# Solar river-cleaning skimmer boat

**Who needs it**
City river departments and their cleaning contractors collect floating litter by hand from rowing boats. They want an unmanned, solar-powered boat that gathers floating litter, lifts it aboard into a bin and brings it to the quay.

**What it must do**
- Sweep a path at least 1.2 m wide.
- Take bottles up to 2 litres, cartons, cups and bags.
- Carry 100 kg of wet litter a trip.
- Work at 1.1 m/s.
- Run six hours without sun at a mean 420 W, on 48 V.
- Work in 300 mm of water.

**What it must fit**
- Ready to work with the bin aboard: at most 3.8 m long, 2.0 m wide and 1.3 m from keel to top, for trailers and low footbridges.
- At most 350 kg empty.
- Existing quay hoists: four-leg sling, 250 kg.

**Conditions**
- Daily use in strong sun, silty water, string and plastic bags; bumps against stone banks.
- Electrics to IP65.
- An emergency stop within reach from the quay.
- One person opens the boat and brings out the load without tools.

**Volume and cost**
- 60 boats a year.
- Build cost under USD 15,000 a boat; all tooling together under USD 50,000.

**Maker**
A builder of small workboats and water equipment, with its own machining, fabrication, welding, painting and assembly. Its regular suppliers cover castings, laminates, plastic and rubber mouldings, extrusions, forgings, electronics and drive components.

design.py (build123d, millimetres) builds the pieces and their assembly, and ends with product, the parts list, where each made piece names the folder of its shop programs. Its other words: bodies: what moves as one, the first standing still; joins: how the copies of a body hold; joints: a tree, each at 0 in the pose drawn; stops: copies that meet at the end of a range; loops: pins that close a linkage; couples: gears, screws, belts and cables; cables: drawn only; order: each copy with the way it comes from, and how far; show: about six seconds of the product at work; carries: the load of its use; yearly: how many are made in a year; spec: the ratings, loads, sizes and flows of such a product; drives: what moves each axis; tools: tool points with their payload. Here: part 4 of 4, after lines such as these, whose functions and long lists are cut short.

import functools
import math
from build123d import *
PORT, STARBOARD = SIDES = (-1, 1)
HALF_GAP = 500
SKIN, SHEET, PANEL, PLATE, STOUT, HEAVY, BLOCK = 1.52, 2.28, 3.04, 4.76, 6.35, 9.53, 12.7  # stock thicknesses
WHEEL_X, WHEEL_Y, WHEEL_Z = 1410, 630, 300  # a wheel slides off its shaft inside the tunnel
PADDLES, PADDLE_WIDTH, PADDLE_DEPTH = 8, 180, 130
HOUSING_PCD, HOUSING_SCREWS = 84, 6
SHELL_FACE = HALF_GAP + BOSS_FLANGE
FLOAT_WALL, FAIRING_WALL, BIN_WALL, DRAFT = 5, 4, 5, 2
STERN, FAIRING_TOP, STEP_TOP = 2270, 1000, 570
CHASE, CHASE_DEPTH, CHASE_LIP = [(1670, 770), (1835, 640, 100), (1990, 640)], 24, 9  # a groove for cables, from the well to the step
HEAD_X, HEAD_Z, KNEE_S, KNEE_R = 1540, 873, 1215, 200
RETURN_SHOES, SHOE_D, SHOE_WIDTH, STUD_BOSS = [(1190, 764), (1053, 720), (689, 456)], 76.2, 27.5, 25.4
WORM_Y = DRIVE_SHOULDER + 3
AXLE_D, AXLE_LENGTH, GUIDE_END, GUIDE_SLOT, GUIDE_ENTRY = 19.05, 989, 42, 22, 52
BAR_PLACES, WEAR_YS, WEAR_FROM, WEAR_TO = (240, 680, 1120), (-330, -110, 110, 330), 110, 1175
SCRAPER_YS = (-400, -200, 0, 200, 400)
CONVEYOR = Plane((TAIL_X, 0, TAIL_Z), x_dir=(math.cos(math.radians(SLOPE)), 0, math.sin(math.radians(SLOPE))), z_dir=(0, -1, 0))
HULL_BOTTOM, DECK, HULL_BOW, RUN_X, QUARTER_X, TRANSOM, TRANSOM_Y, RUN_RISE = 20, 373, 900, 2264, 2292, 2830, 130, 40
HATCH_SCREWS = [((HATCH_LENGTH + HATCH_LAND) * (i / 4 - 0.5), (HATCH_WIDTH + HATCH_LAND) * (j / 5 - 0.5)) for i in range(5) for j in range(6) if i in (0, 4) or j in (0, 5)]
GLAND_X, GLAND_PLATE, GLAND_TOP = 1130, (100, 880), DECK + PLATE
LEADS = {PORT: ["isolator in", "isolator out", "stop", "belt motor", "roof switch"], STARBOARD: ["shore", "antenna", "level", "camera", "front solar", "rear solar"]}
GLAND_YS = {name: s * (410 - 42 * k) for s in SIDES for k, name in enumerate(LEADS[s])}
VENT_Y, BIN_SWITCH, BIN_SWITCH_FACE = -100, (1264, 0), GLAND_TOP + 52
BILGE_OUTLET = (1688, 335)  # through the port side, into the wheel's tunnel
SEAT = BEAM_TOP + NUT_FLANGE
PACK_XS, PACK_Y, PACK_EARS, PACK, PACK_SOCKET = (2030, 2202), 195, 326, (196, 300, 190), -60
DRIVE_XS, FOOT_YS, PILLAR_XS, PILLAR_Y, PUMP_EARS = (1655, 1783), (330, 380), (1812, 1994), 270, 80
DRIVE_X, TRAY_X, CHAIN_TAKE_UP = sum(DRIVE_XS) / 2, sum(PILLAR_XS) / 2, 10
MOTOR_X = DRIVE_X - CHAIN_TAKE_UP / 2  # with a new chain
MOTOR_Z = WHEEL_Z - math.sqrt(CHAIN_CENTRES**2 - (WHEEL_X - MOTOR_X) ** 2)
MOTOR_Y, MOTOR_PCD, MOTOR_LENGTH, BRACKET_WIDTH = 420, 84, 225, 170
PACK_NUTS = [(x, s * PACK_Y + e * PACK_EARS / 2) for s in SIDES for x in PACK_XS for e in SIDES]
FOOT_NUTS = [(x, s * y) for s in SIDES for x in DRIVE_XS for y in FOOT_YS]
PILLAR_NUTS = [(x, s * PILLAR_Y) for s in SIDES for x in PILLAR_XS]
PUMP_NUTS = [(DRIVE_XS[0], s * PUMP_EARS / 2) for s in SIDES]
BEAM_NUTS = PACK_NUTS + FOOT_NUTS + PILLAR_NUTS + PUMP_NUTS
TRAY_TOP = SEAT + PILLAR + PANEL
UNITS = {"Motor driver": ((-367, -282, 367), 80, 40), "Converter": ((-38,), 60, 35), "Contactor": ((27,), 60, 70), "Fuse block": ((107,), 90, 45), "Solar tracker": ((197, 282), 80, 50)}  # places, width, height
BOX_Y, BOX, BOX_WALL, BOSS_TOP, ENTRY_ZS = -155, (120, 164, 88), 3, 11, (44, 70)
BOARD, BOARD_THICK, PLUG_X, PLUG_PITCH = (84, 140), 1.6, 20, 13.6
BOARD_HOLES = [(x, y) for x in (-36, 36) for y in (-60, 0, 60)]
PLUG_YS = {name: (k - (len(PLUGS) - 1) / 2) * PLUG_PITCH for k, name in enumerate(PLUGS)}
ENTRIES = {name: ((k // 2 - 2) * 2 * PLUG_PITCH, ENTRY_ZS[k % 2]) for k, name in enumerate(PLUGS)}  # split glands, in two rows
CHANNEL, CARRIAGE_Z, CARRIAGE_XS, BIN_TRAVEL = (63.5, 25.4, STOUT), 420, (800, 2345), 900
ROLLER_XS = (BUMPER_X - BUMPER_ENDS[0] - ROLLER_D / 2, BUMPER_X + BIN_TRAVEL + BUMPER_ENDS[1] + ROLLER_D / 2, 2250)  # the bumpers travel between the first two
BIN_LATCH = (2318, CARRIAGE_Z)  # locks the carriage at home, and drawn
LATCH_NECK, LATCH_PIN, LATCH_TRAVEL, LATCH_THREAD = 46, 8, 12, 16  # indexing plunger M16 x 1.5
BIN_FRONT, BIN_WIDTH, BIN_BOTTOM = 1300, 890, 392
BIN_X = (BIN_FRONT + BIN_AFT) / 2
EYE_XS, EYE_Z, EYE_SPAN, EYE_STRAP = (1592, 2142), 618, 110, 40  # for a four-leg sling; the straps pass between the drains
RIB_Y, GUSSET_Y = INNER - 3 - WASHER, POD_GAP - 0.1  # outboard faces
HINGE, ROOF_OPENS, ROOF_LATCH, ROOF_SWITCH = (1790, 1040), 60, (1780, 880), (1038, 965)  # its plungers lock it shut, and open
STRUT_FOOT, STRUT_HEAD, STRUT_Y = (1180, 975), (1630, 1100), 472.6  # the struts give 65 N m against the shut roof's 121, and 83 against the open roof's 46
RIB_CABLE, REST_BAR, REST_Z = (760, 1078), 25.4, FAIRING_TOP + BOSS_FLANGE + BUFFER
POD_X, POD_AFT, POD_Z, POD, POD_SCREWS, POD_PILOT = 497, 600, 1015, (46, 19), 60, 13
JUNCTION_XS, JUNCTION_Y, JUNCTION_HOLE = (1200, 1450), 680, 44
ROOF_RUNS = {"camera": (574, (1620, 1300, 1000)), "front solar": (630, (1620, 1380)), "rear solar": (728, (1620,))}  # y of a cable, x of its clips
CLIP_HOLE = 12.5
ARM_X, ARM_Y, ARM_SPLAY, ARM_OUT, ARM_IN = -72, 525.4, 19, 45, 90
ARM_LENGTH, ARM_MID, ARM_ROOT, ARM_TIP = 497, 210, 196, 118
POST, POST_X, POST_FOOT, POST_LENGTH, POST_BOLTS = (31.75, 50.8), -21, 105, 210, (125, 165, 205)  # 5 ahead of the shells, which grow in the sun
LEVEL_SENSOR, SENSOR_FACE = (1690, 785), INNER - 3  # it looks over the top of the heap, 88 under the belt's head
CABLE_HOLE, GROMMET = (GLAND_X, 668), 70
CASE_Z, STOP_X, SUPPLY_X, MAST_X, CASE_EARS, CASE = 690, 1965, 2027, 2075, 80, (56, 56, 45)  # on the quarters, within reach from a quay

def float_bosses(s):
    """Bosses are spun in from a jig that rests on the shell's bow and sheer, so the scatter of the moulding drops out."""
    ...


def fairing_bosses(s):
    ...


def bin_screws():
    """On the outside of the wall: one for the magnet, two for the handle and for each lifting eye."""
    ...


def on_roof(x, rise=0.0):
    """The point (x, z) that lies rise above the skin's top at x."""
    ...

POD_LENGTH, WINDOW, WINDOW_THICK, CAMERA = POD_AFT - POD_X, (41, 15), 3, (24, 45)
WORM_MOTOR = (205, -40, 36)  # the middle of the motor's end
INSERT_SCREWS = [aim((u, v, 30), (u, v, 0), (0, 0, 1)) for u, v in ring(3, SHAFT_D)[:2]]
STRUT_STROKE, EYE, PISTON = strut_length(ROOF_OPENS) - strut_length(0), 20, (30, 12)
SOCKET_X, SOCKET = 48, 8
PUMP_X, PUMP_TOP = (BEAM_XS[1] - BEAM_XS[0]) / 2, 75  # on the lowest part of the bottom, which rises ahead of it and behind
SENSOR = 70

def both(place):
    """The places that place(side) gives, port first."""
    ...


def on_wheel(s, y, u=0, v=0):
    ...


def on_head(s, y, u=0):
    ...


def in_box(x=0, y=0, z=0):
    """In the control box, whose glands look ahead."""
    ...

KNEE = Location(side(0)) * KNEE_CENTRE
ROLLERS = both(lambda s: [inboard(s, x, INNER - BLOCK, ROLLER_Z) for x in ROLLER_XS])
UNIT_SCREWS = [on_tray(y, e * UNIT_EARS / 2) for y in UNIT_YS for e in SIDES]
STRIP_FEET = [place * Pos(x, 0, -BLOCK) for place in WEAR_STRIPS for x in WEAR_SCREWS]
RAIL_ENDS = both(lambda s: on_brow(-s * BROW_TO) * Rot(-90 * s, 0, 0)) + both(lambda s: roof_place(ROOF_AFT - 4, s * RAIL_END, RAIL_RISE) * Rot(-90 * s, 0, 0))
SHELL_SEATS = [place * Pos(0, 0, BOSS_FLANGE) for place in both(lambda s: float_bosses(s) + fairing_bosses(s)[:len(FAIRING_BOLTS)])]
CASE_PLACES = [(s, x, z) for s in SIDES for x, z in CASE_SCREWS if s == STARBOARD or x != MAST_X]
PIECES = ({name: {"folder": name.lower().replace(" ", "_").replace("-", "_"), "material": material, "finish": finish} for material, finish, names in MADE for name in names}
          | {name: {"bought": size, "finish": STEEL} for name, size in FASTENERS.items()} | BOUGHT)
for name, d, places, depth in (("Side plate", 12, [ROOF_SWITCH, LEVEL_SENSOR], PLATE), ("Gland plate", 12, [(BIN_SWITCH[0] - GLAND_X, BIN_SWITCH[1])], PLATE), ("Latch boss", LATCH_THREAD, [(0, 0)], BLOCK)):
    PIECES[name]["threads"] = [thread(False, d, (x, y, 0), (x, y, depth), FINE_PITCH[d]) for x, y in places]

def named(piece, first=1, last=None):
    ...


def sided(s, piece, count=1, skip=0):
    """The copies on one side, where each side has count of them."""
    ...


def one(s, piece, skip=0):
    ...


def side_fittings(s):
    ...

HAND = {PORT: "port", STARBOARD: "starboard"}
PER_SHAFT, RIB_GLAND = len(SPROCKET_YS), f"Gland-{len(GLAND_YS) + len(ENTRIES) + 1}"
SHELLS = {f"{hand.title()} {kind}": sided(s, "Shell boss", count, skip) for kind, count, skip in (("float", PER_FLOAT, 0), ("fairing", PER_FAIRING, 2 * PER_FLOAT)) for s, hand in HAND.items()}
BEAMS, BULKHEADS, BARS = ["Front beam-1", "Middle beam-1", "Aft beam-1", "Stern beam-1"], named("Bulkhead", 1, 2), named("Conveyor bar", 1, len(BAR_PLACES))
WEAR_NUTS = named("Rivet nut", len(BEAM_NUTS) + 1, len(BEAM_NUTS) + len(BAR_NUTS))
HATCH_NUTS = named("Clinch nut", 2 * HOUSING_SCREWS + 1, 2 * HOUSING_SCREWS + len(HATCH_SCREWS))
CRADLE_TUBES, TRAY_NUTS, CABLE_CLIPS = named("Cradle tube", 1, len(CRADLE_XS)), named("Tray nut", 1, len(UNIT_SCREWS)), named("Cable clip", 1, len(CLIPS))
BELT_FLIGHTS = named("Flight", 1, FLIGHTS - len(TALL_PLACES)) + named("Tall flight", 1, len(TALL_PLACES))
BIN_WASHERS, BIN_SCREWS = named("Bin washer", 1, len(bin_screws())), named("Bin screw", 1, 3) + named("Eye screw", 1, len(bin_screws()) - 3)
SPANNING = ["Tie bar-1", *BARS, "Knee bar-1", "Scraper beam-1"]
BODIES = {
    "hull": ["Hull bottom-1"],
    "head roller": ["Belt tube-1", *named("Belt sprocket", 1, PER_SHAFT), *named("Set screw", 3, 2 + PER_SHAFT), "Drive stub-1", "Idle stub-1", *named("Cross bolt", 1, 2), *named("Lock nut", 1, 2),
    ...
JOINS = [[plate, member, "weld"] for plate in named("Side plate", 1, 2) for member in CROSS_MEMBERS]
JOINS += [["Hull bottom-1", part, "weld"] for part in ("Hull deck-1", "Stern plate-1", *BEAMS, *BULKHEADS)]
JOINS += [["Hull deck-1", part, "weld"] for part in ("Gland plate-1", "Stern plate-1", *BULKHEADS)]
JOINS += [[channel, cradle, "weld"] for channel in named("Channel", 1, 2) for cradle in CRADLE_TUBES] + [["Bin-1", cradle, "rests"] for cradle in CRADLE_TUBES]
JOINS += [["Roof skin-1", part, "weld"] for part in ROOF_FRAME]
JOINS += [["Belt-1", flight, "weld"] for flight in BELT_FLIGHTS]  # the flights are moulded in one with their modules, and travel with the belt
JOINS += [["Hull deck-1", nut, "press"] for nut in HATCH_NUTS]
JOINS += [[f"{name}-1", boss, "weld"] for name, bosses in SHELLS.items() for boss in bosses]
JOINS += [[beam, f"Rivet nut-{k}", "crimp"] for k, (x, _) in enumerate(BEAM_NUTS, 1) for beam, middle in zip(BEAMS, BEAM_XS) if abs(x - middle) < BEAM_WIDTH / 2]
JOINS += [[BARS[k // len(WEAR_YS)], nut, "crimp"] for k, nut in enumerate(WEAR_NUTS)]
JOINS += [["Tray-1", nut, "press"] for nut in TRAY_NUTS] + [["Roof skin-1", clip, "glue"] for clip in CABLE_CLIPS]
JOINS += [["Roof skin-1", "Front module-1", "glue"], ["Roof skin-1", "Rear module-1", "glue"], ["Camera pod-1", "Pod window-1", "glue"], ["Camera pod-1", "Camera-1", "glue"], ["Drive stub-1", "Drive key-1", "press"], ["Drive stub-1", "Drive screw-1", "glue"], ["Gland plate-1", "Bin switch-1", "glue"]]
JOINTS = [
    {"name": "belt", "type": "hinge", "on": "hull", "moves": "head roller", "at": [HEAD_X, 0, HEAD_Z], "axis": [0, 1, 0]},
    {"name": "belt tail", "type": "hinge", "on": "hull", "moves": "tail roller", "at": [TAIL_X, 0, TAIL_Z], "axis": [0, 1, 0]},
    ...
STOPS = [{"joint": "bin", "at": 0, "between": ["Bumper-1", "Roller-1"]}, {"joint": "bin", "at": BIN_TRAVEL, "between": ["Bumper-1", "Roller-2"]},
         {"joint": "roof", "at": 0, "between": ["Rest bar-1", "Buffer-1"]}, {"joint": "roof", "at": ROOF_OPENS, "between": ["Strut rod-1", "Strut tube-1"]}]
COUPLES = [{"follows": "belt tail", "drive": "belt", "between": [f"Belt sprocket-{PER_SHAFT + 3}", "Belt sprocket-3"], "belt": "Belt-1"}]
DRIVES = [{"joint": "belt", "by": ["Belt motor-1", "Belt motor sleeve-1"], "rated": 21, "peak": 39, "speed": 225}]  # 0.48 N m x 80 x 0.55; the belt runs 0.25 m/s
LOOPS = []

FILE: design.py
for s, hand in HAND.items():
    BODIES |= {
        f"{hand} wheel": [one(s, piece) for piece in ("Wheel shaft", "Wheel hub", "Hub washer", "Sprocket key", "Wheel key", "Inner spacer", "Sprocket sleeve", "Large sprocket")]
        + [copy for piece in ("Wheel disc", "Bearing inner ring", "End washer", "End screw") for copy in sided(s, piece, 2)] + sided(s, "Paddle", PADDLES),
        f"{hand} motor": [one(s, piece) for piece in ("Wheel motor shaft", "Small sprocket", "Set screw")],
        f"{hand} arm": [one(s, "Arm plate"), one(s, "Tip shoe"), one(s, "Knuckle"), *sided(s, "Arm bush", 2), one(s, "Clamp boss"), one(s, "Clamp washer"), one(s, "Clamp screw")],
        f"{hand} strut": [one(s, "Strut tube"), one(s, "Eye bush")], f"{hand} strut rod": [one(s, "Strut rod"), one(s, "Eye bush", 2)],
        f"{hand} bin latch": sided(s, "Latch pin"), f"{hand} roof latch": sided(s, "Latch pin", skip=2)}
    for kind, first, seconds in (
            ("weld", "Side plate", [f"{hand.title()} doubler-1", *side_fittings(s), one(s, "Deflector"), one(s, "Float tab")]), ("press", "Side plate", sided(s, "Clinch nut", HOUSING_SCREWS)),
            ("weld", "Wheel hub", sided(s, "Wheel disc", 2)), ("press", "Bearing housing", sided(s, "Shaft seal")),
            ("press", "Wheel shaft", [*sided(s, "Bearing inner ring", 2), one(s, "Sprocket key"), one(s, "Wheel key")]), ("glue", "Wheel shaft", sided(s, "End screw", 2)),
            ("weld", "Bracket post", [one(s, "Top lug"), one(s, "Bottom lug")]), ("weld", "Knuckle", sided(s, "Arm plate")), ("press", "Knuckle", sided(s, "Arm bush", 2)),
            ("weld", "Arm plate", sided(s, "Clamp boss")), ("weld", "Front rail", sided(s, "Pod gusset")), ("weld", "Roof rib", [*sided(s, "Rest bar", 2), one(s, "Latch boss", 2)]), ("press", "Roof rib", sided(s, "Pivot bush")),
            ("press", "Strut tube", sided(s, "Eye bush")), ("press", "Strut rod", sided(s, "Eye bush", skip=2)), ("weld", "Front rail", sided(s, "Rail cap")),
            ("weld", "Cheek", sided(s, "Rest bar", 2)), ("clamp", "Arm plate", sided(s, "Tip shoe"))):
        JOINS += [[one(s, first), second, kind] for second in seconds]
    JOINS += [[disc, paddle, "weld"] for disc in sided(s, "Wheel disc", 2) for paddle in sided(s, "Paddle", PADDLES)]
    JOINS += [["Rear rail-1", one(s, "Rail cap", 2), "weld"], ["Pod bracket-1", one(s, "Pod gusset"), "weld"], ["Conveyor bar-1", f"{hand.title()} doubler-1", "weld"]]
    foot, head = ([x, s * STRUT_Y, z] for x, z in (STRUT_FOOT, STRUT_HEAD))
    JOINTS += [
        {"name": f"{hand} wheel", "type": "hinge", "on": "hull", "moves": f"{hand} wheel", "at": [WHEEL_X, s * WHEEL_Y, WHEEL_Z], "axis": [0, -1, 0]},
        {"name": f"{hand} motor", "type": "hinge", "on": "hull", "moves": f"{hand} motor", "at": [MOTOR_X, s * MOTOR_Y, MOTOR_Z], "axis": [0, -1, 0]},
        {"name": f"{hand} arm", "type": "hinge", "on": "hull", "moves": f"{hand} arm", "at": [ARM_X, s * ARM_Y, ARM_MID], "axis": [0, 0, -s], "range": [-ARM_IN - ARM_SPLAY, ARM_OUT - ARM_SPLAY], "holds_by": [one(s, "Clamp boss"), one(s, "Bottom lug")]},  # 3.6 kN on two faces hold 55 N m: 110 N at the tip
        {"name": f"{hand} strut", "type": "hinge", "on": "roof", "moves": f"{hand} strut", "at": head, "axis": [0, 1, 0]},
        {"name": f"{hand} strut rod", "type": "slide", "on": f"{hand} strut", "moves": f"{hand} strut rod", "at": head, "axis": list((Vector(foot) - Vector(head)).normalized()), "range": [0, STRUT_STROKE]},
        {"name": f"{hand} bin latch", "type": "slide", "on": "hull", "moves": f"{hand} bin latch", "at": [BIN_LATCH[0], s * HALF_GAP, BIN_LATCH[1]], "axis": [0, s, 0], "range": [0, LATCH_TRAVEL], "holds_by": [one(s, "Latch pin"), one(s, "Latch body")]},
        {"name": f"{hand} roof latch", "type": "slide", "on": "roof", "moves": f"{hand} roof latch", "at": [ROOF_LATCH[0], s * RIB_Y, ROOF_LATCH[1]], "axis": [0, -s, 0], "range": [0, LATCH_TRAVEL], "holds_by": [one(s, "Latch pin", 2), one(s, "Latch body", 2)]}]
    STOPS += [{"joint": f"{hand} arm", "at": at, "between": [one(s, "Clamp screw"), one(s, "Bottom lug")]} for at in (-ARM_IN - ARM_SPLAY, ARM_OUT - ARM_SPLAY)]
    STOPS += [{"joint": f"{hand} {what} latch", "at": at, "between": [one(s, "Latch pin", skip), one(s, "Latch body", skip)]} for what, skip in (("bin", 0), ("roof", 2)) for at in (0, LATCH_TRAVEL)]
    COUPLES += [{"follows": roller.replace("Roller-", "track roller "), "drive": "bin", "friction": True, "between": [roller, one(s, "Channel")]} for roller in sided(s, "Roller", len(ROLLER_XS))[1:]]
    LOOPS += [{"between": [f"{hand} strut rod", "hull"], "at": foot, "axis": [0, 1, 0]}]
    COUPLES += [{"follows": f"{hand} motor", "drive": f"{hand} wheel", "between": [one(s, "Small sprocket"), one(s, "Large sprocket")], "belt": one(s, "Chain")}]
    DRIVES += [{"joint": f"{hand} wheel", "by": [one(s, "Wheel motor"), one(s, "Wheel motor shaft")], "rated": 37, "peak": 75, "speed": 560}]


# Order of assembly

UP, DOWN, AFT, AHEAD = (0, 0, 1), (0, 0, -1), (1, 0, 0), (-1, 0, 0)
ALONG_BELT, OFF_BELT = CONVEYOR.x_dir, CONVEYOR.y_dir


def put(copies, way=None, travel=40):
    return {"put": [copies] if isinstance(copies, str) else copies} | ({"from": list(way), "travel": travel} if way else {})


def fed(copies, *moves):
    return put(copies) | {"path": [list(move) for move in moves]}


def group(name, *steps):
    return {"group": name, "steps": list(steps)}


def normal(place):
    return place.z_axis.direction


def into_bay(copies):
    """Straight down through the hatch."""
    return put(copies, UP, 1100)


def hull_steps():
    """The deck is welded on last; the frame is coated before its rivet nuts are set, but the clinch nuts go in first."""
    steps = [group("deck", put("Hull deck-1"), put(HATCH_NUTS, DOWN, 20), put("Gland plate-1", UP))]
    steps += [group(f"{hand} side", put(one(s, "Side plate")), put([f"{hand.title()} doubler-1", *side_fittings(s), one(s, "Deflector"), *sided(s, "Clinch nut", HOUSING_SCREWS)], (0, -s, 0)), put(one(s, "Float tab"), (0, s, 0)))
              for s, hand in HAND.items()]
    return steps + [
        put("Hull bottom-1"), put([*BEAMS, *BULKHEADS, "Stern plate-1"], UP, 400), put("@port side", (0, PORT, 0), 100), put(SPANNING, (0, STARBOARD, 0), 1100), put("@starboard side", (0, STARBOARD, 0), 100),
        fed("@deck", (0, 0, 16), (2100, 0, 0)), into_bay(named("Rivet nut", 1, len(BEAM_NUTS))), put(WEAR_NUTS, OFF_BELT)]


def wheel_steps(s):
    hand, out, inward = HAND[s], (0, s, 0), (0, -s, 0)
    outer, inner, discs, washers, screws = (sided(s, piece, 2) for piece in ("Bearing outer ring", "Bearing inner ring", "Wheel disc", "End washer", "End screw"))
    through_hatch = (0, -s * 80, 0), (0, 0, -80), (380, 0, 0), (0, 0, 1000)
    return [
        group(f"{hand} cartridge", put(one(s, "Wheel shaft")), put([outer[0], inner[0]], inward, 150), put([one(s, "Inner spacer"), one(s, "Outer spacer")], inward, 150), put([outer[1], inner[1]], inward, 80),
              put(one(s, "Bearing housing"), out, 220), put(one(s, "Shaft seal"), out, 130), put(one(s, "Hub washer"), out, 80), put([one(s, "Sprocket sleeve"), one(s, "Housing gasket")], inward, 70), put([one(s, "Sprocket key"), one(s, "Wheel key")], AFT)),
        put(f"@{hand} cartridge", out, 100), put(sided(s, "Housing screw", HOUSING_SCREWS), out),
        *[fed(copy, *through_hatch) for copy in (one(s, "Large sprocket"), washers[0], screws[0])],
        group(f"{hand} paddle wheel", put(one(s, "Wheel hub")), put(discs[0], inward), put(discs[1], out),
              *[put(paddle, (on_wheel(s, 0) * Rot(0, 0, 360 * k / PADDLES)).x_axis.direction, 140) for k, paddle in enumerate(sided(s, "Paddle", PADDLES))]),
        put(f"@{hand} paddle wheel", out, 200), put(washers[1], out), put(screws[1], out),
        group(f"{hand} gearmotor", put(one(s, "Motor bracket")), put([one(s, "Wheel motor"), one(s, "Wheel motor shaft")], inward, 60), put(sided(s, "Motor screw", 4), out), put(one(s, "Small sprocket"), out), put(one(s, "Set screw"), AHEAD)),
        fed(f"@{hand} gearmotor", (0, 0, 20), (20, -s * 60, 0), (0, 0, 1100)),
        into_bay(sided(s, "Foot washer", 4)), into_bay(sided(s, "Foot screw", 4)), put(one(s, "Chain")) | {"in_place": "opened"}]


def bay_steps():
    """The control box is shut once its leads are plugged in."""
    units = [copy for name, (ys, _, _) in UNITS.items() for copy in named(name, 1, len(ys))]
    return [
        into_bay("Bilge pump-1"), into_bay(named("Foot screw", len(FOOT_NUTS + PACK_NUTS) + 1, len(FOOT_NUTS + PACK_NUTS + PUMP_NUTS))), into_bay(named("Pillar", 1, len(PILLAR_NUTS))),
        group("electrics", put("Tray-1"), put(TRAY_NUTS, DOWN, 10), put([*units, "Control box-1"], UP), put(named("Unit screw", 1, len(UNIT_SCREWS)), UP),
              put("Control board-1", UP, 100), put(named("Board screw", 1, len(BOARD_HOLES)), UP, 100), put(named("Gland", len(GLAND_YS) + 1, len(GLAND_YS) + len(ENTRIES)), AHEAD)),
        into_bay("@electrics"), into_bay(named("Tray screw", 1, len(PILLAR_NUTS))), put([*named("Gland", 1, len(GLAND_YS)), "Vent-5", "Bin switch-1"], UP, 80), put("Sensor nut-3", UP, 80),
        put("Bilge outlet-1", (0, PORT, 0)), put("Blanking plug-1", (0, STARBOARD, 0)), put("Hatch gasket-1", UP, 20), put(named("Hatch spacer", 1, len(HATCH_SCREWS)), UP)]


def service_steps():
    """Lid, packs and hatch go in last and come out first: for that the carriage is drawn, and the bin lifted off."""
    from_astern = lambda copies, lift: fed(copies, (0, 0, lift), (1400, 0, 0))
    return [from_astern("Box lid-1", 200), from_astern(named("Lid screw", 1, 4), 200), from_astern(named("Battery pack", 1, 2), 350), from_astern(named("Foot screw", len(FOOT_NUTS) + 1, len(FOOT_NUTS + PACK_NUTS)), 400),
            from_astern("Hatch-1", 100), from_astern(named("Hatch screw", 1, len(HATCH_SCREWS)), 100)]


def roller_steps(k):
    """Sprockets go onto tube k from the starboard end."""
    return [put(f"Belt tube-{k + 1}"), *[put(sprocket, (0, 1, 0), 950) for sprocket in named("Belt sprocket", k * PER_SHAFT + PER_SHAFT, k * PER_SHAFT + PER_SHAFT) + named("Belt sprocket", k * PER_SHAFT + 1, k * PER_SHAFT + PER_SHAFT - 1)[::-1]],
            put(named("Set screw", 3 + k * PER_SHAFT, 2 + (k + 1) * PER_SHAFT), UP, 60)]


def conveyor_steps():
    port, knees, shoes = (0, PORT, 0), len(WEAR_YS), len(RETURN_SHOES)
    steps = [fed(sided(s, piece, shoes), (0, -s * 100, 0), (150, 0, 0), (0, 0, 700)) for s in SIDES for piece in ("Return shoe", "Shoe screw")]
    steps += [
        put("Scraper-1", UP, 300), put("Scraper bar-1", UP, 300), put(named("Scraper screw", 1, len(SCRAPER_YS)), AFT), put(named("Scraper nut", 1, len(SCRAPER_YS)), AHEAD),
        put(named("Knee shoe", 1, knees), KNEE.y_axis.direction, 60), put(named("Knee screw", 1, knees), KNEE.x_axis.direction, 80), fed(named("Knee nut", 1, knees), KNEE.x_axis.direction * -20, (0, 50, 0), (0, 0, 400)),
        put(named("Wear strip", 1, len(WEAR_YS)), OFF_BELT), *[put(named(piece, 1, len(STRIP_FEET)), OFF_BELT) for piece in ("Strip sleeve", "Strip screw")],
        group("tail", *roller_steps(1), *[put(one(s, "Tail bush"), (0, s, 0)) for s in SIDES], put("Tail axle-1", port, 1000)),
        fed("@tail", ALONG_BELT * GUIDE_ENTRY, OFF_BELT * -250), put(named("Take-up screw", 1, 2), -ALONG_BELT, 85),
        group("head", *roller_steps(0)), put("@head", UP, 200), put("Drive stub-1", port, 120), put("Idle stub-1", (0, STARBOARD, 0), 120), put(named("Cross bolt", 1, 2), AFT, 60), put(named("Lock nut", 1, 2), AHEAD)]
    for s in SIDES:
        steps += [put([one(s, "Flange bearing"), one(s, "Flange bearing ring")], (0, s, 0), 150), put(sided(s, "Flange screw", 2), (0, -s, 0)), put(sided(s, "Flange nut", 2), (0, s, 0))]
        steps += [put(screw, normal(on_head(s, 0) * seat), 12) for screw, seat in zip(sided(s, "Insert screw", 2), INSERT_SCREWS)]
    return steps + [
        put("Drive key-1", AFT), put("Anchor screw-1", (0, STARBOARD, 0), 75), put("Anchor tube-1", port, 80),
        group("belt drive", put(["Belt motor-1", "Belt motor sleeve-1"]), put("Torque arm-1", (0, STARBOARD, 0)), put(named("Motor screw", 9, 12), (0, STARBOARD, 0))),
        put("@belt drive", port, 120), put(["Flange nut-5", "Drive washer-1"], port), put("Drive screw-1", port)]


def shell_steps():
    steps = []
    for s, sensor, cases in zip(SIDES, ("Roof switch-1", "Level sensor-1"), (["Isolator-1"], ["Shore socket-1", "Antenna-1"])):
        own = lambda piece: [f"{piece}-{k}" for k, place in enumerate(CASE_PLACES, 1) if place[0] == s]
        steps += [put(own("Case screw"), (0, -s, 0)), put([sensor, one(s, "Grommet"), one(s, "Stop button"), *cases], (0, s, 0)), put([one(s, "Sensor nut"), *own("Case nut")], (0, s, 0), 80)]
    for vent, (name, bosses), s in zip(named("Vent", 1, 4), SHELLS.items(), SIDES * 2):
        places = (float_bosses if "float" in name else fairing_bosses)(s)
        steps += [group(name.lower(), put(f"{name}-1"), put(vent, (0, -s, 0)), *[put(boss, normal(place), 25) for boss, place in zip(bosses, places)]), put(f"@{name.lower()}", (0, s, 0), 400)]
    for piece in ("Shell sleeve", "Shell washer", "Shell screw"):
        for k, seat in enumerate(SHELL_SEATS, 1):
            x, _, z = seat.position
            away = [(-100, 0, 0)] * (HULL_BOW < x < GLAND_X and z < CASE_Z) + [(0, 0, 900 if z > CASE_Z or x > GLAND_X and z > DECK else -700)]
            steps += [fed(f"{piece}-{k}", normal(seat) * 100, *away)]
    return steps + [put(named("Buffer", 1, 4), UP)]


def arm_steps(s):
    hand, bushes = HAND[s], sided(s, "Arm bush", 2)
    ahead = Vector(-1, 0, 0).rotate(Axis.Z, -s * ARM_SPLAY)
    return [
        group(f"{hand} blade", put(one(s, "Knuckle")), put(one(s, "Arm plate"), ahead), put(one(s, "Clamp boss"), DOWN), put(bushes[0], DOWN), put(bushes[1], UP), put(one(s, "Tip shoe"), ahead)),
        group(f"{hand} hinged arm", put(one(s, "Bracket post")), put(one(s, "Top lug"), UP), put(one(s, "Bottom lug"), DOWN), put(f"@{hand} blade", ahead, 80),
              put(one(s, "Hinge pin"), DOWN, 230), put(one(s, "Pin screw"), UP), put(one(s, "Clamp washer"), DOWN), put(one(s, "Clamp screw"), DOWN)),
        put(f"@{hand} hinged arm", AHEAD, 100), put(sided(s, "Post screw", len(POST_BOLTS)), (0, -s, 0))]


def roof_steps():
    steps = [
        group("pod", put("Camera pod-1"), put("Camera-1", AHEAD, 60), put("Pod window-1", AHEAD)),
        group("canopy", put("Roof skin-1"), put([*named("Roof rib", 1, 2), *named("Front rail", 1, 2), "Rear rail-1", "Pod bracket-1"], DOWN, 100), put([*named("Rest bar", 1, 4), *named("Pod gusset", 1, 2)], DOWN, 100),
              *[put(one(s, "Latch boss", 2), (0, -s, 0)) for s in SIDES], *[put(cap, normal(end), 20) for cap, end in zip(named("Rail cap", 1, 4), RAIL_ENDS)],
              *[put(one(s, "Cheek"), (0, s, 0)) for s in SIDES], put(["Front module-1", "Front ribbons-1"], UP), put(["Rear module-1", "Rear ribbons-1"], UP),
              put(CABLE_CLIPS, DOWN), put("@pod", AHEAD, 130), put(named("Pod screw", 1, 2), AFT), put(RIB_GLAND, (0, STARBOARD, 0)), *[put(one(s, "Pivot bush"), (0, s, 0)) for s in SIDES]),
        put("@canopy", UP, 300)]
    for s in SIDES:
        inside, over_belt, below_eaves = [(0, -s * 70, 0), (0, 0, -90), (1400, 0, 0)], [(0, -s * 70, 0), (0, 0, 35), (1400, 0, 0)], [(0, 0, -120), (800, 0, 0)]
        steps += [fed(one(s, "Pivot washer", 2), *inside), fed(one(s, "Pivot washer", 4), *over_belt), fed(one(s, "Pivot washer"), (200, 0, -100), (800, 0, 0)),
                  group(f"{HAND[s]} gas strut", put([one(s, "Strut tube"), one(s, "Strut rod")]), put([one(s, "Eye bush"), one(s, "Eye bush", 2)], (0, s, 0))),
                  fed(f"@{HAND[s]} gas strut", (0, -s * 6, 0), (1400, 0, 0)) | {"turn": {"at": [STRUT_FOOT[0], 0, STRUT_FOOT[1]], "axis": [0, 1, 0], "angle": 15}},
                  fed([one(s, "Hinge screw"), one(s, "Strut screw")], *inside), fed(one(s, "Strut screw", 2), *over_belt),
                  fed(one(s, "Pivot nut"), (0, s * 40, 0), (100, 0, 0), *below_eaves), fed(one(s, "Pivot nut", 2), (0, s * 60, 0), (0, 0, -40), (260, 0, 0), *below_eaves),
                  group(f"{HAND[s]} plunger", put([one(s, "Latch body", 2), one(s, "Latch pin", 2)]), put(one(s, "Latch nut", 2), (0, s, 0), 70)), fed(f"@{HAND[s]} plunger", inside[0], (900, 0, 0))]
    return steps

def bin_steps():
    steps = [put([f"Roller stud-{k}", f"Roller-{k}"], normal(place)) for k, place in enumerate(ROLLERS, 1)]
    steps += [
        group("tub", put("Bin-1"), put(named("Bin strap", 1, len(EYE_XS)), DOWN, 400), put("Bin magnet-1", AHEAD), put("Handle-1", AFT), *[put(sided(s, "Lifting eye", len(EYE_XS)), (0, s, 0)) for s in SIDES],
              *[put(copy, -normal(place)) for place, *copies in zip(bin_screws(), BIN_WASHERS, BIN_SCREWS) for copy in copies]),
        group("drawer", put("Channel-1"), put(CRADLE_TUBES, (0, STARBOARD, 0)), put("Channel-2", (0, STARBOARD, 0)), put("@tub", UP, 250)), put("@drawer", AFT, 2100)]
    for s, hand in HAND.items():
        steps += [group(f"{hand} bumper", put(one(s, "Bumper")), put(one(s, "Bumper sleeve"), UP, 60)), fed(f"@{hand} bumper", (0, s * 16, 0), (0, 0, 70), (0, -s * 60, 0), (-30, 0, 0), (0, 0, -600)),
                  fed(one(s, "Bumper nut"), (0, -s * 25, 0), (0, 0, -600)), put(one(s, "Bumper screw"), UP, 80),
                  group(f"{hand} bin plunger", put([one(s, "Latch body"), one(s, "Latch pin")]), put(one(s, "Latch nut"), (0, -s, 0), 70)), put(f"@{hand} bin plunger", (0, s, 0), 80)]
    return steps


ORDER = [*hull_steps(), *wheel_steps(PORT), *wheel_steps(STARBOARD), *bay_steps(), *conveyor_steps(), *shell_steps(), *arm_steps(PORT), *arm_steps(STARBOARD),
         put(["Belt-1", *BELT_FLIGHTS]) | {"in_place": "opened"}, *roof_steps(), *service_steps(), *bin_steps()]


# Cables
#
# 48 V battery bar: two packs of 30 Ah, each through a 40 A fuse. The two trackers (10 A fuses) and the shore socket (15 A) charge on this side.
# 48 V bus bar: from the battery bar through the 60 A main fuse and the isolator, which so cuts packs, sun and shore from every load.
# 48 V drive bar: from the bus bar through the 100 A contactor, in and out, which precharges the drivers; then a fuse each (25, 25 and 10 A)
#   to three 20 A drivers. Isolator and contactor have single cores of 10 mm2, for 46 A at the peak; the drivers' leads are 2 x 4 mm2.
#   Port wheel, starboard wheel (20 A peak each) and belt (6 A peak) each have one hybrid cable, with three phases and the Hall sensors. There are no brakes.
# 21 V solar: each module, 10 A, to its own tracker.
# 12 V, 5 A: from the converter (3 A fuse on the bus) to the control board, which feeds the bilge pump (2 A), the contactor coil (0.5 A),
#   the switches, the level sensor and, with CAN in the same cable, camera, antenna and the drivers' logic.
# The two stop buttons lie in series in the coil's lead; roof switch and bin switch, in series, hold a transistor in its return. Each of them cuts the drives.
# Each lead has its own JST plug at the control board: supply VH 2, pump XH 2, level XH 3, contactor PH 2, bin switch XA 2, roof switch XA 3, stop XA 4 (ways 1 and 4).
#   Drivers, camera and antenna share XH 4 and one pin-out, each with a TVS array on its CAN lines.
# The bay's heat, 140 W at most, leaves through the hull's wetted bottom. Nothing aboard has mains voltage: the charger stays ashore.

def cable(d, finish, *route):
    """A cable through corners, bent at four diameters; a corner is (x, y, z) on the hull, or ("roof", (x, y, z))."""
    bodies, points = zip(*[(p[0], Vector(p[1])) if len(p) == 2 else ("hull", Vector(p)) for p in route])
    ways = [(b - a).normalized() for a, b in zip(points, points[1:])]
    through = [(bodies[0], points[0], ways[0])]
    for k in range(1, len(ways)):
        room = min((points[k + e] - points[k]).length * (0.95 if k + e in (0, len(ways)) else 0.48) for e in SIDES)
        lead = min(4 * d * math.tan(math.radians(ways[k - 1].get_angle(ways[k]) / 2)) + 2, room)
        through += [(bodies[k], points[k] - ways[k - 1] * lead, ways[k - 1]), (bodies[k], points[k] + ways[k] * lead, ways[k])]
    return {"d": d, "finish": finish, "through": [[body, list(at), list(way)] for body, at, way in [*through, (bodies[-1], points[-1], ways[-1])]]}


def socket(name, end, offset=0, k=0):
    """A pin of the front (-1) or aft (1) socket of a unit on the tray."""
    ys, _, height = UNITS[name]
    return TRAY_X + end * SOCKET_X, ys[k] + offset, TRAY_TOP + height + SOCKET


def arch(a, b, rise):
    """From a to b, at a rise above the tray."""
    return a, (*a[:2], TRAY_TOP + rise), (*b[:2], TRAY_TOP + rise), b


def under_gland(start, name, rise):
    return arch(start, (GLAND_X, GLAND_YS[name], 0), rise)[:-1]


def plug(name, rise):
    """From a plug on the control board out through its gland, and up to a rise above the tray."""
    y, z = ENTRIES[name]
    out = BOX[0] / 2 + (50 if z > ENTRY_ZS[0] else 62)
    return [tuple(in_box(*at).position) for at in ((PLUG_X, PLUG_YS[name], BOSS_TOP + BOARD_THICK), (PLUG_X, y, z), (out, y, z), (out, y, rise))]


def from_plug(name, end, rise):
    """On at that rise, and up or down to an end."""
    return *plug(name, rise), (*end[:2], TRAY_TOP + rise), end


def to_gland(name, rise):
    return from_plug(name, (GLAND_X, GLAND_YS[name], 0), rise)[:-1]


def in_well(s, k):
    """Place k in the grommet's row, seen on into the well."""
    return GLAND_X, s * (545 + 12 * k), CABLE_HOLE[1] + 8.5 * (k - 3)


def to_well(name):
    """Up through a gland, ahead of the bin and under the belt, and out through the grommet."""
    s = math.copysign(1, GLAND_YS[name])
    x, y, z = in_well(s, LEADS[s].index(name))
    return (x, GLAND_YS[name], z), (x, y, z)


def to_case(start, x, lane):
    """From the well along one of four lanes in the fairing's groove, and up into a case on the quarter."""
    s, rise = math.copysign(1, start[1]), 9 * (lane - 1.5)
    (x0, z0), (x1, z1, _), _ = CHASE
    y = s * (SHELL_FACE + 8)
    return ((1260, start[1], z0 + rise), (1600, y, z0 + rise), (x0, y, z0 + rise), (x1, y, z1 + rise), (x1 + 75, y, z1 + rise / 2 - 4),
            (x, s * (HALF_GAP + 24), STEP_TOP + 25), (x, s * (HALF_GAP + 24), CASE_Z - (20 if x == MAST_X else CASE[1] / 2)))


def to_quarter(name, x, lane):
    way = to_well(name)
    return *way, *to_case(way[-1], x, lane)


def under_roof(x, y, depth=SKIN + CLIP_HOLE):
    at = on_roof(x, -depth)
    return "roof", (at.X, y, at.Y)


def up_to_roof(name):
    """Aft along the well, under the rest bar, along the roof's axis, where the cable twists, and forward through its clips."""
    way, (y, clips) = to_well(name), ROOF_RUNS[name]
    low, before = FAIRING_TOP + 8, y - 56
    return (*way, (1260, way[-1][1], 780), (1630, before, 790), (1630, before, low), (1755, before, low), (HINGE[0], before, HINGE[1]), ("roof", (HINGE[0], y, HINGE[1])),
            *[under_roof(x + e * 50, y) for x in clips for e in (1, -1)])


def to_wheel_motor(s, k):
    return *arch(socket("Motor driver", -1, -15, k), (MOTOR_X, s * 130, MOTOR_Z), 100), (MOTOR_X, s * (MOTOR_Y - MOTOR_LENGTH), MOTOR_Z)


def fuse(end, pin):
    return socket("Fuse block", end, 11.5 * pin)


POWER, MOTOR_LEAD, SIGNAL, SOLAR = "red rubber", "orange rubber", "grey rubber", "black rubber"
WORM_END = (HEAD_X - WORM_MOTOR[0], -WORM_Y - WORM_MOTOR[2], HEAD_Z - WORM_MOTOR[1])
SENSOR_END, PUMP_AT, STOP_LINK = SENSOR_FACE + SENSOR, DRIVE_XS[0] + PUMP_X, both(lambda s: in_well(s, 6))
CABLES = [
    *[cable(9, POWER, *arch((sum(PACK_XS) / 2 + PACK_SOCKET, s * PACK_Y, SEAT + PACK[2] + 16), fuse(1, 3 * s), 190)) for s in SIDES],
    *[cable(7, POWER, *under_gland(fuse(-1, pin), name, rise), *to_quarter(name, x, lane))
      for name, pin, rise, x, lane in (("isolator in", -2, 172, SUPPLY_X + 12, 0), ("isolator out", -1, 162, SUPPLY_X - 12, 1), ("shore", 0, 152, SUPPLY_X, 1))],
    cable(7, POWER, *arch(fuse(1, 0), socket("Contactor", 1, -14), 132)),  # bus bar to contactor
    cable(7, POWER, *arch(socket("Contactor", 1, 8), fuse(1, -1), 116)),  # contactor to drive bar
    *[cable(8, POWER, *arch(fuse(1, pin), socket("Motor driver", 1, 0, k), rise)) for k, (pin, rise) in enumerate(((1, 165), (-2, 150), (2, 120)))],
    cable(6, POWER, *arch(fuse(-1, -3), socket("Converter", -1, 12), 125)),
    *[cable(6, POWER, *arch(socket("Solar tracker", -1, -20, k), fuse(-1, 3 - k), 96 + 12 * k)) for k in range(2)],
    cable(8, MOTOR_LEAD, *to_wheel_motor(PORT, 1)),
    cable(8, MOTOR_LEAD, *to_wheel_motor(STARBOARD, 2)),
    cable(8, MOTOR_LEAD, *under_gland(socket("Motor driver", -1), "belt motor", 112), *to_well("belt motor"), (WORM_END[0] - 90, *WORM_END[1:]), WORM_END),
    *[cable(6, SOLAR, *under_gland(socket("Solar tracker", -1, 20, k), name, 130 + 10 * k), *up_to_roof(name), under_roof(JUNCTION_XS[k], JUNCTION_Y, 60), under_roof(JUNCTION_XS[k], JUNCTION_Y, 17))
      for k, name in enumerate(("front solar", "rear solar"))],
    cable(5, SIGNAL, *from_plug("supply", socket("Converter", -1, -12), 115)),
    cable(5, SIGNAL, *from_plug("contactor", socket("Contactor", -1), 140)),
    cable(5, SIGNAL, *from_plug("drivers", socket("Motor driver", -1, 20, 1), 115)),
    cable(5, SIGNAL, *arch(socket("Motor driver", 1, -22, 1), socket("Motor driver", 1, 18), 80)),
    cable(5, SIGNAL, *arch(socket("Motor driver", 1, -22), socket("Motor driver", 1, 22, 2), 205)),
    cable(5, SIGNAL, *from_plug("pump", (PUMP_AT, 0, SEAT + PUMP_TOP), 108)),
    cable(5, SIGNAL, *from_plug("bin switch", (*BIN_SWITCH, BIN_SWITCH_FACE - SENSOR), 122)),
    cable(5, SIGNAL, *to_gland("roof switch", 130), *to_well("roof switch"), (1065, -660, 850), (ROOF_SWITCH[0], -620, ROOF_SWITCH[1]), (ROOF_SWITCH[0], -SENSOR_END, ROOF_SWITCH[1])),
    cable(5, SIGNAL, *to_gland("level", 146), *to_well("level"), (1260, 610, 760), (LEVEL_SENSOR[0], 610, LEVEL_SENSOR[1]), (LEVEL_SENSOR[0], SENSOR_END, LEVEL_SENSOR[1])),
    cable(5, SIGNAL, *to_gland("camera", 180), *up_to_roof("camera"), ("roof", (RIB_CABLE[0], ROOF_RUNS["camera"][0], RIB_CABLE[1])), ("roof", (RIB_CABLE[0], 80, RIB_CABLE[1])),
          ("roof", (POD_AFT + 120, 0, POD_Z)), ("roof", (POD_X + WINDOW_THICK + CAMERA[1] + 0.2, 0, POD_Z))),
    cable(5, SIGNAL, *to_gland("stop", 138), *to_quarter("stop", STOP_X + 18, 2)),
    cable(5, SIGNAL, *to_case(STOP_LINK[0], STOP_X + 6, 3)[::-1], *STOP_LINK, *to_case(STOP_LINK[1], STOP_X + 12, 2)),
    cable(5, SIGNAL, *to_gland("antenna", 158), *to_quarter("antenna", MAST_X, 0)),
    cable(14, "white plastic", (PUMP_AT - 55, 0, SEAT + 30), (1560, 0, SEAT + 30), (1560, -130, 230), (BILGE_OUTLET[0], -330, BILGE_OUTLET[1]), (BILGE_OUTLET[0], 28 - HALF_GAP, BILGE_OUTLET[1])),  # bilge hose
]

product = {
    "name": "Solar river cleaning skimmer boat",
    "yearly": 60,
    "pieces": PIECES,
    "bodies": BODIES,
    "joins": JOINS,
    "joints": JOINTS,
    "stops": STOPS,
    "loops": LOOPS,
    "couples": COUPLES,
    "drives": DRIVES,
    "tools": [{"on": "Bin-1", "at": [BIN_X, 0, BIN_BOTTOM + BIN_WALL], "payload_kg": 100}],
    "carries": [{"on": ["Bin-1"], "newtons": 1000}],
    "cables": CABLES,
    "order": ORDER,
    "show": [
        {"move": {"port arm": 20, "starboard arm": 20, "port wheel": 560, "starboard wheel": 560, "belt": 225}, "seconds": 1, "steady": True},
        {"move": {"port wheel": 1680, "starboard wheel": 1680, "belt": 675}, "seconds": 2, "steady": True},
        {"move": {"port arm": -100, "starboard arm": -100} | {f"{hand} {what} latch": LATCH_TRAVEL for hand in HAND.values() for what in ("bin", "roof")}, "seconds": 1},
        {"move": {"bin": BIN_TRAVEL, "roof": ROOF_OPENS}, "seconds": 1.5},
        {"move": {"bin": 0, "roof": 0, "port arm": 0, "starboard arm": 0}, "seconds": 1.5}],
    "spec": {"grams": 270000, "volts": 48, "watts": 420, "ip": 65, "run_hours": 6,
             "loads": [{"joint": drive["joint"], "newton_metres": drive["peak"]} for drive in DRIVES]},
}
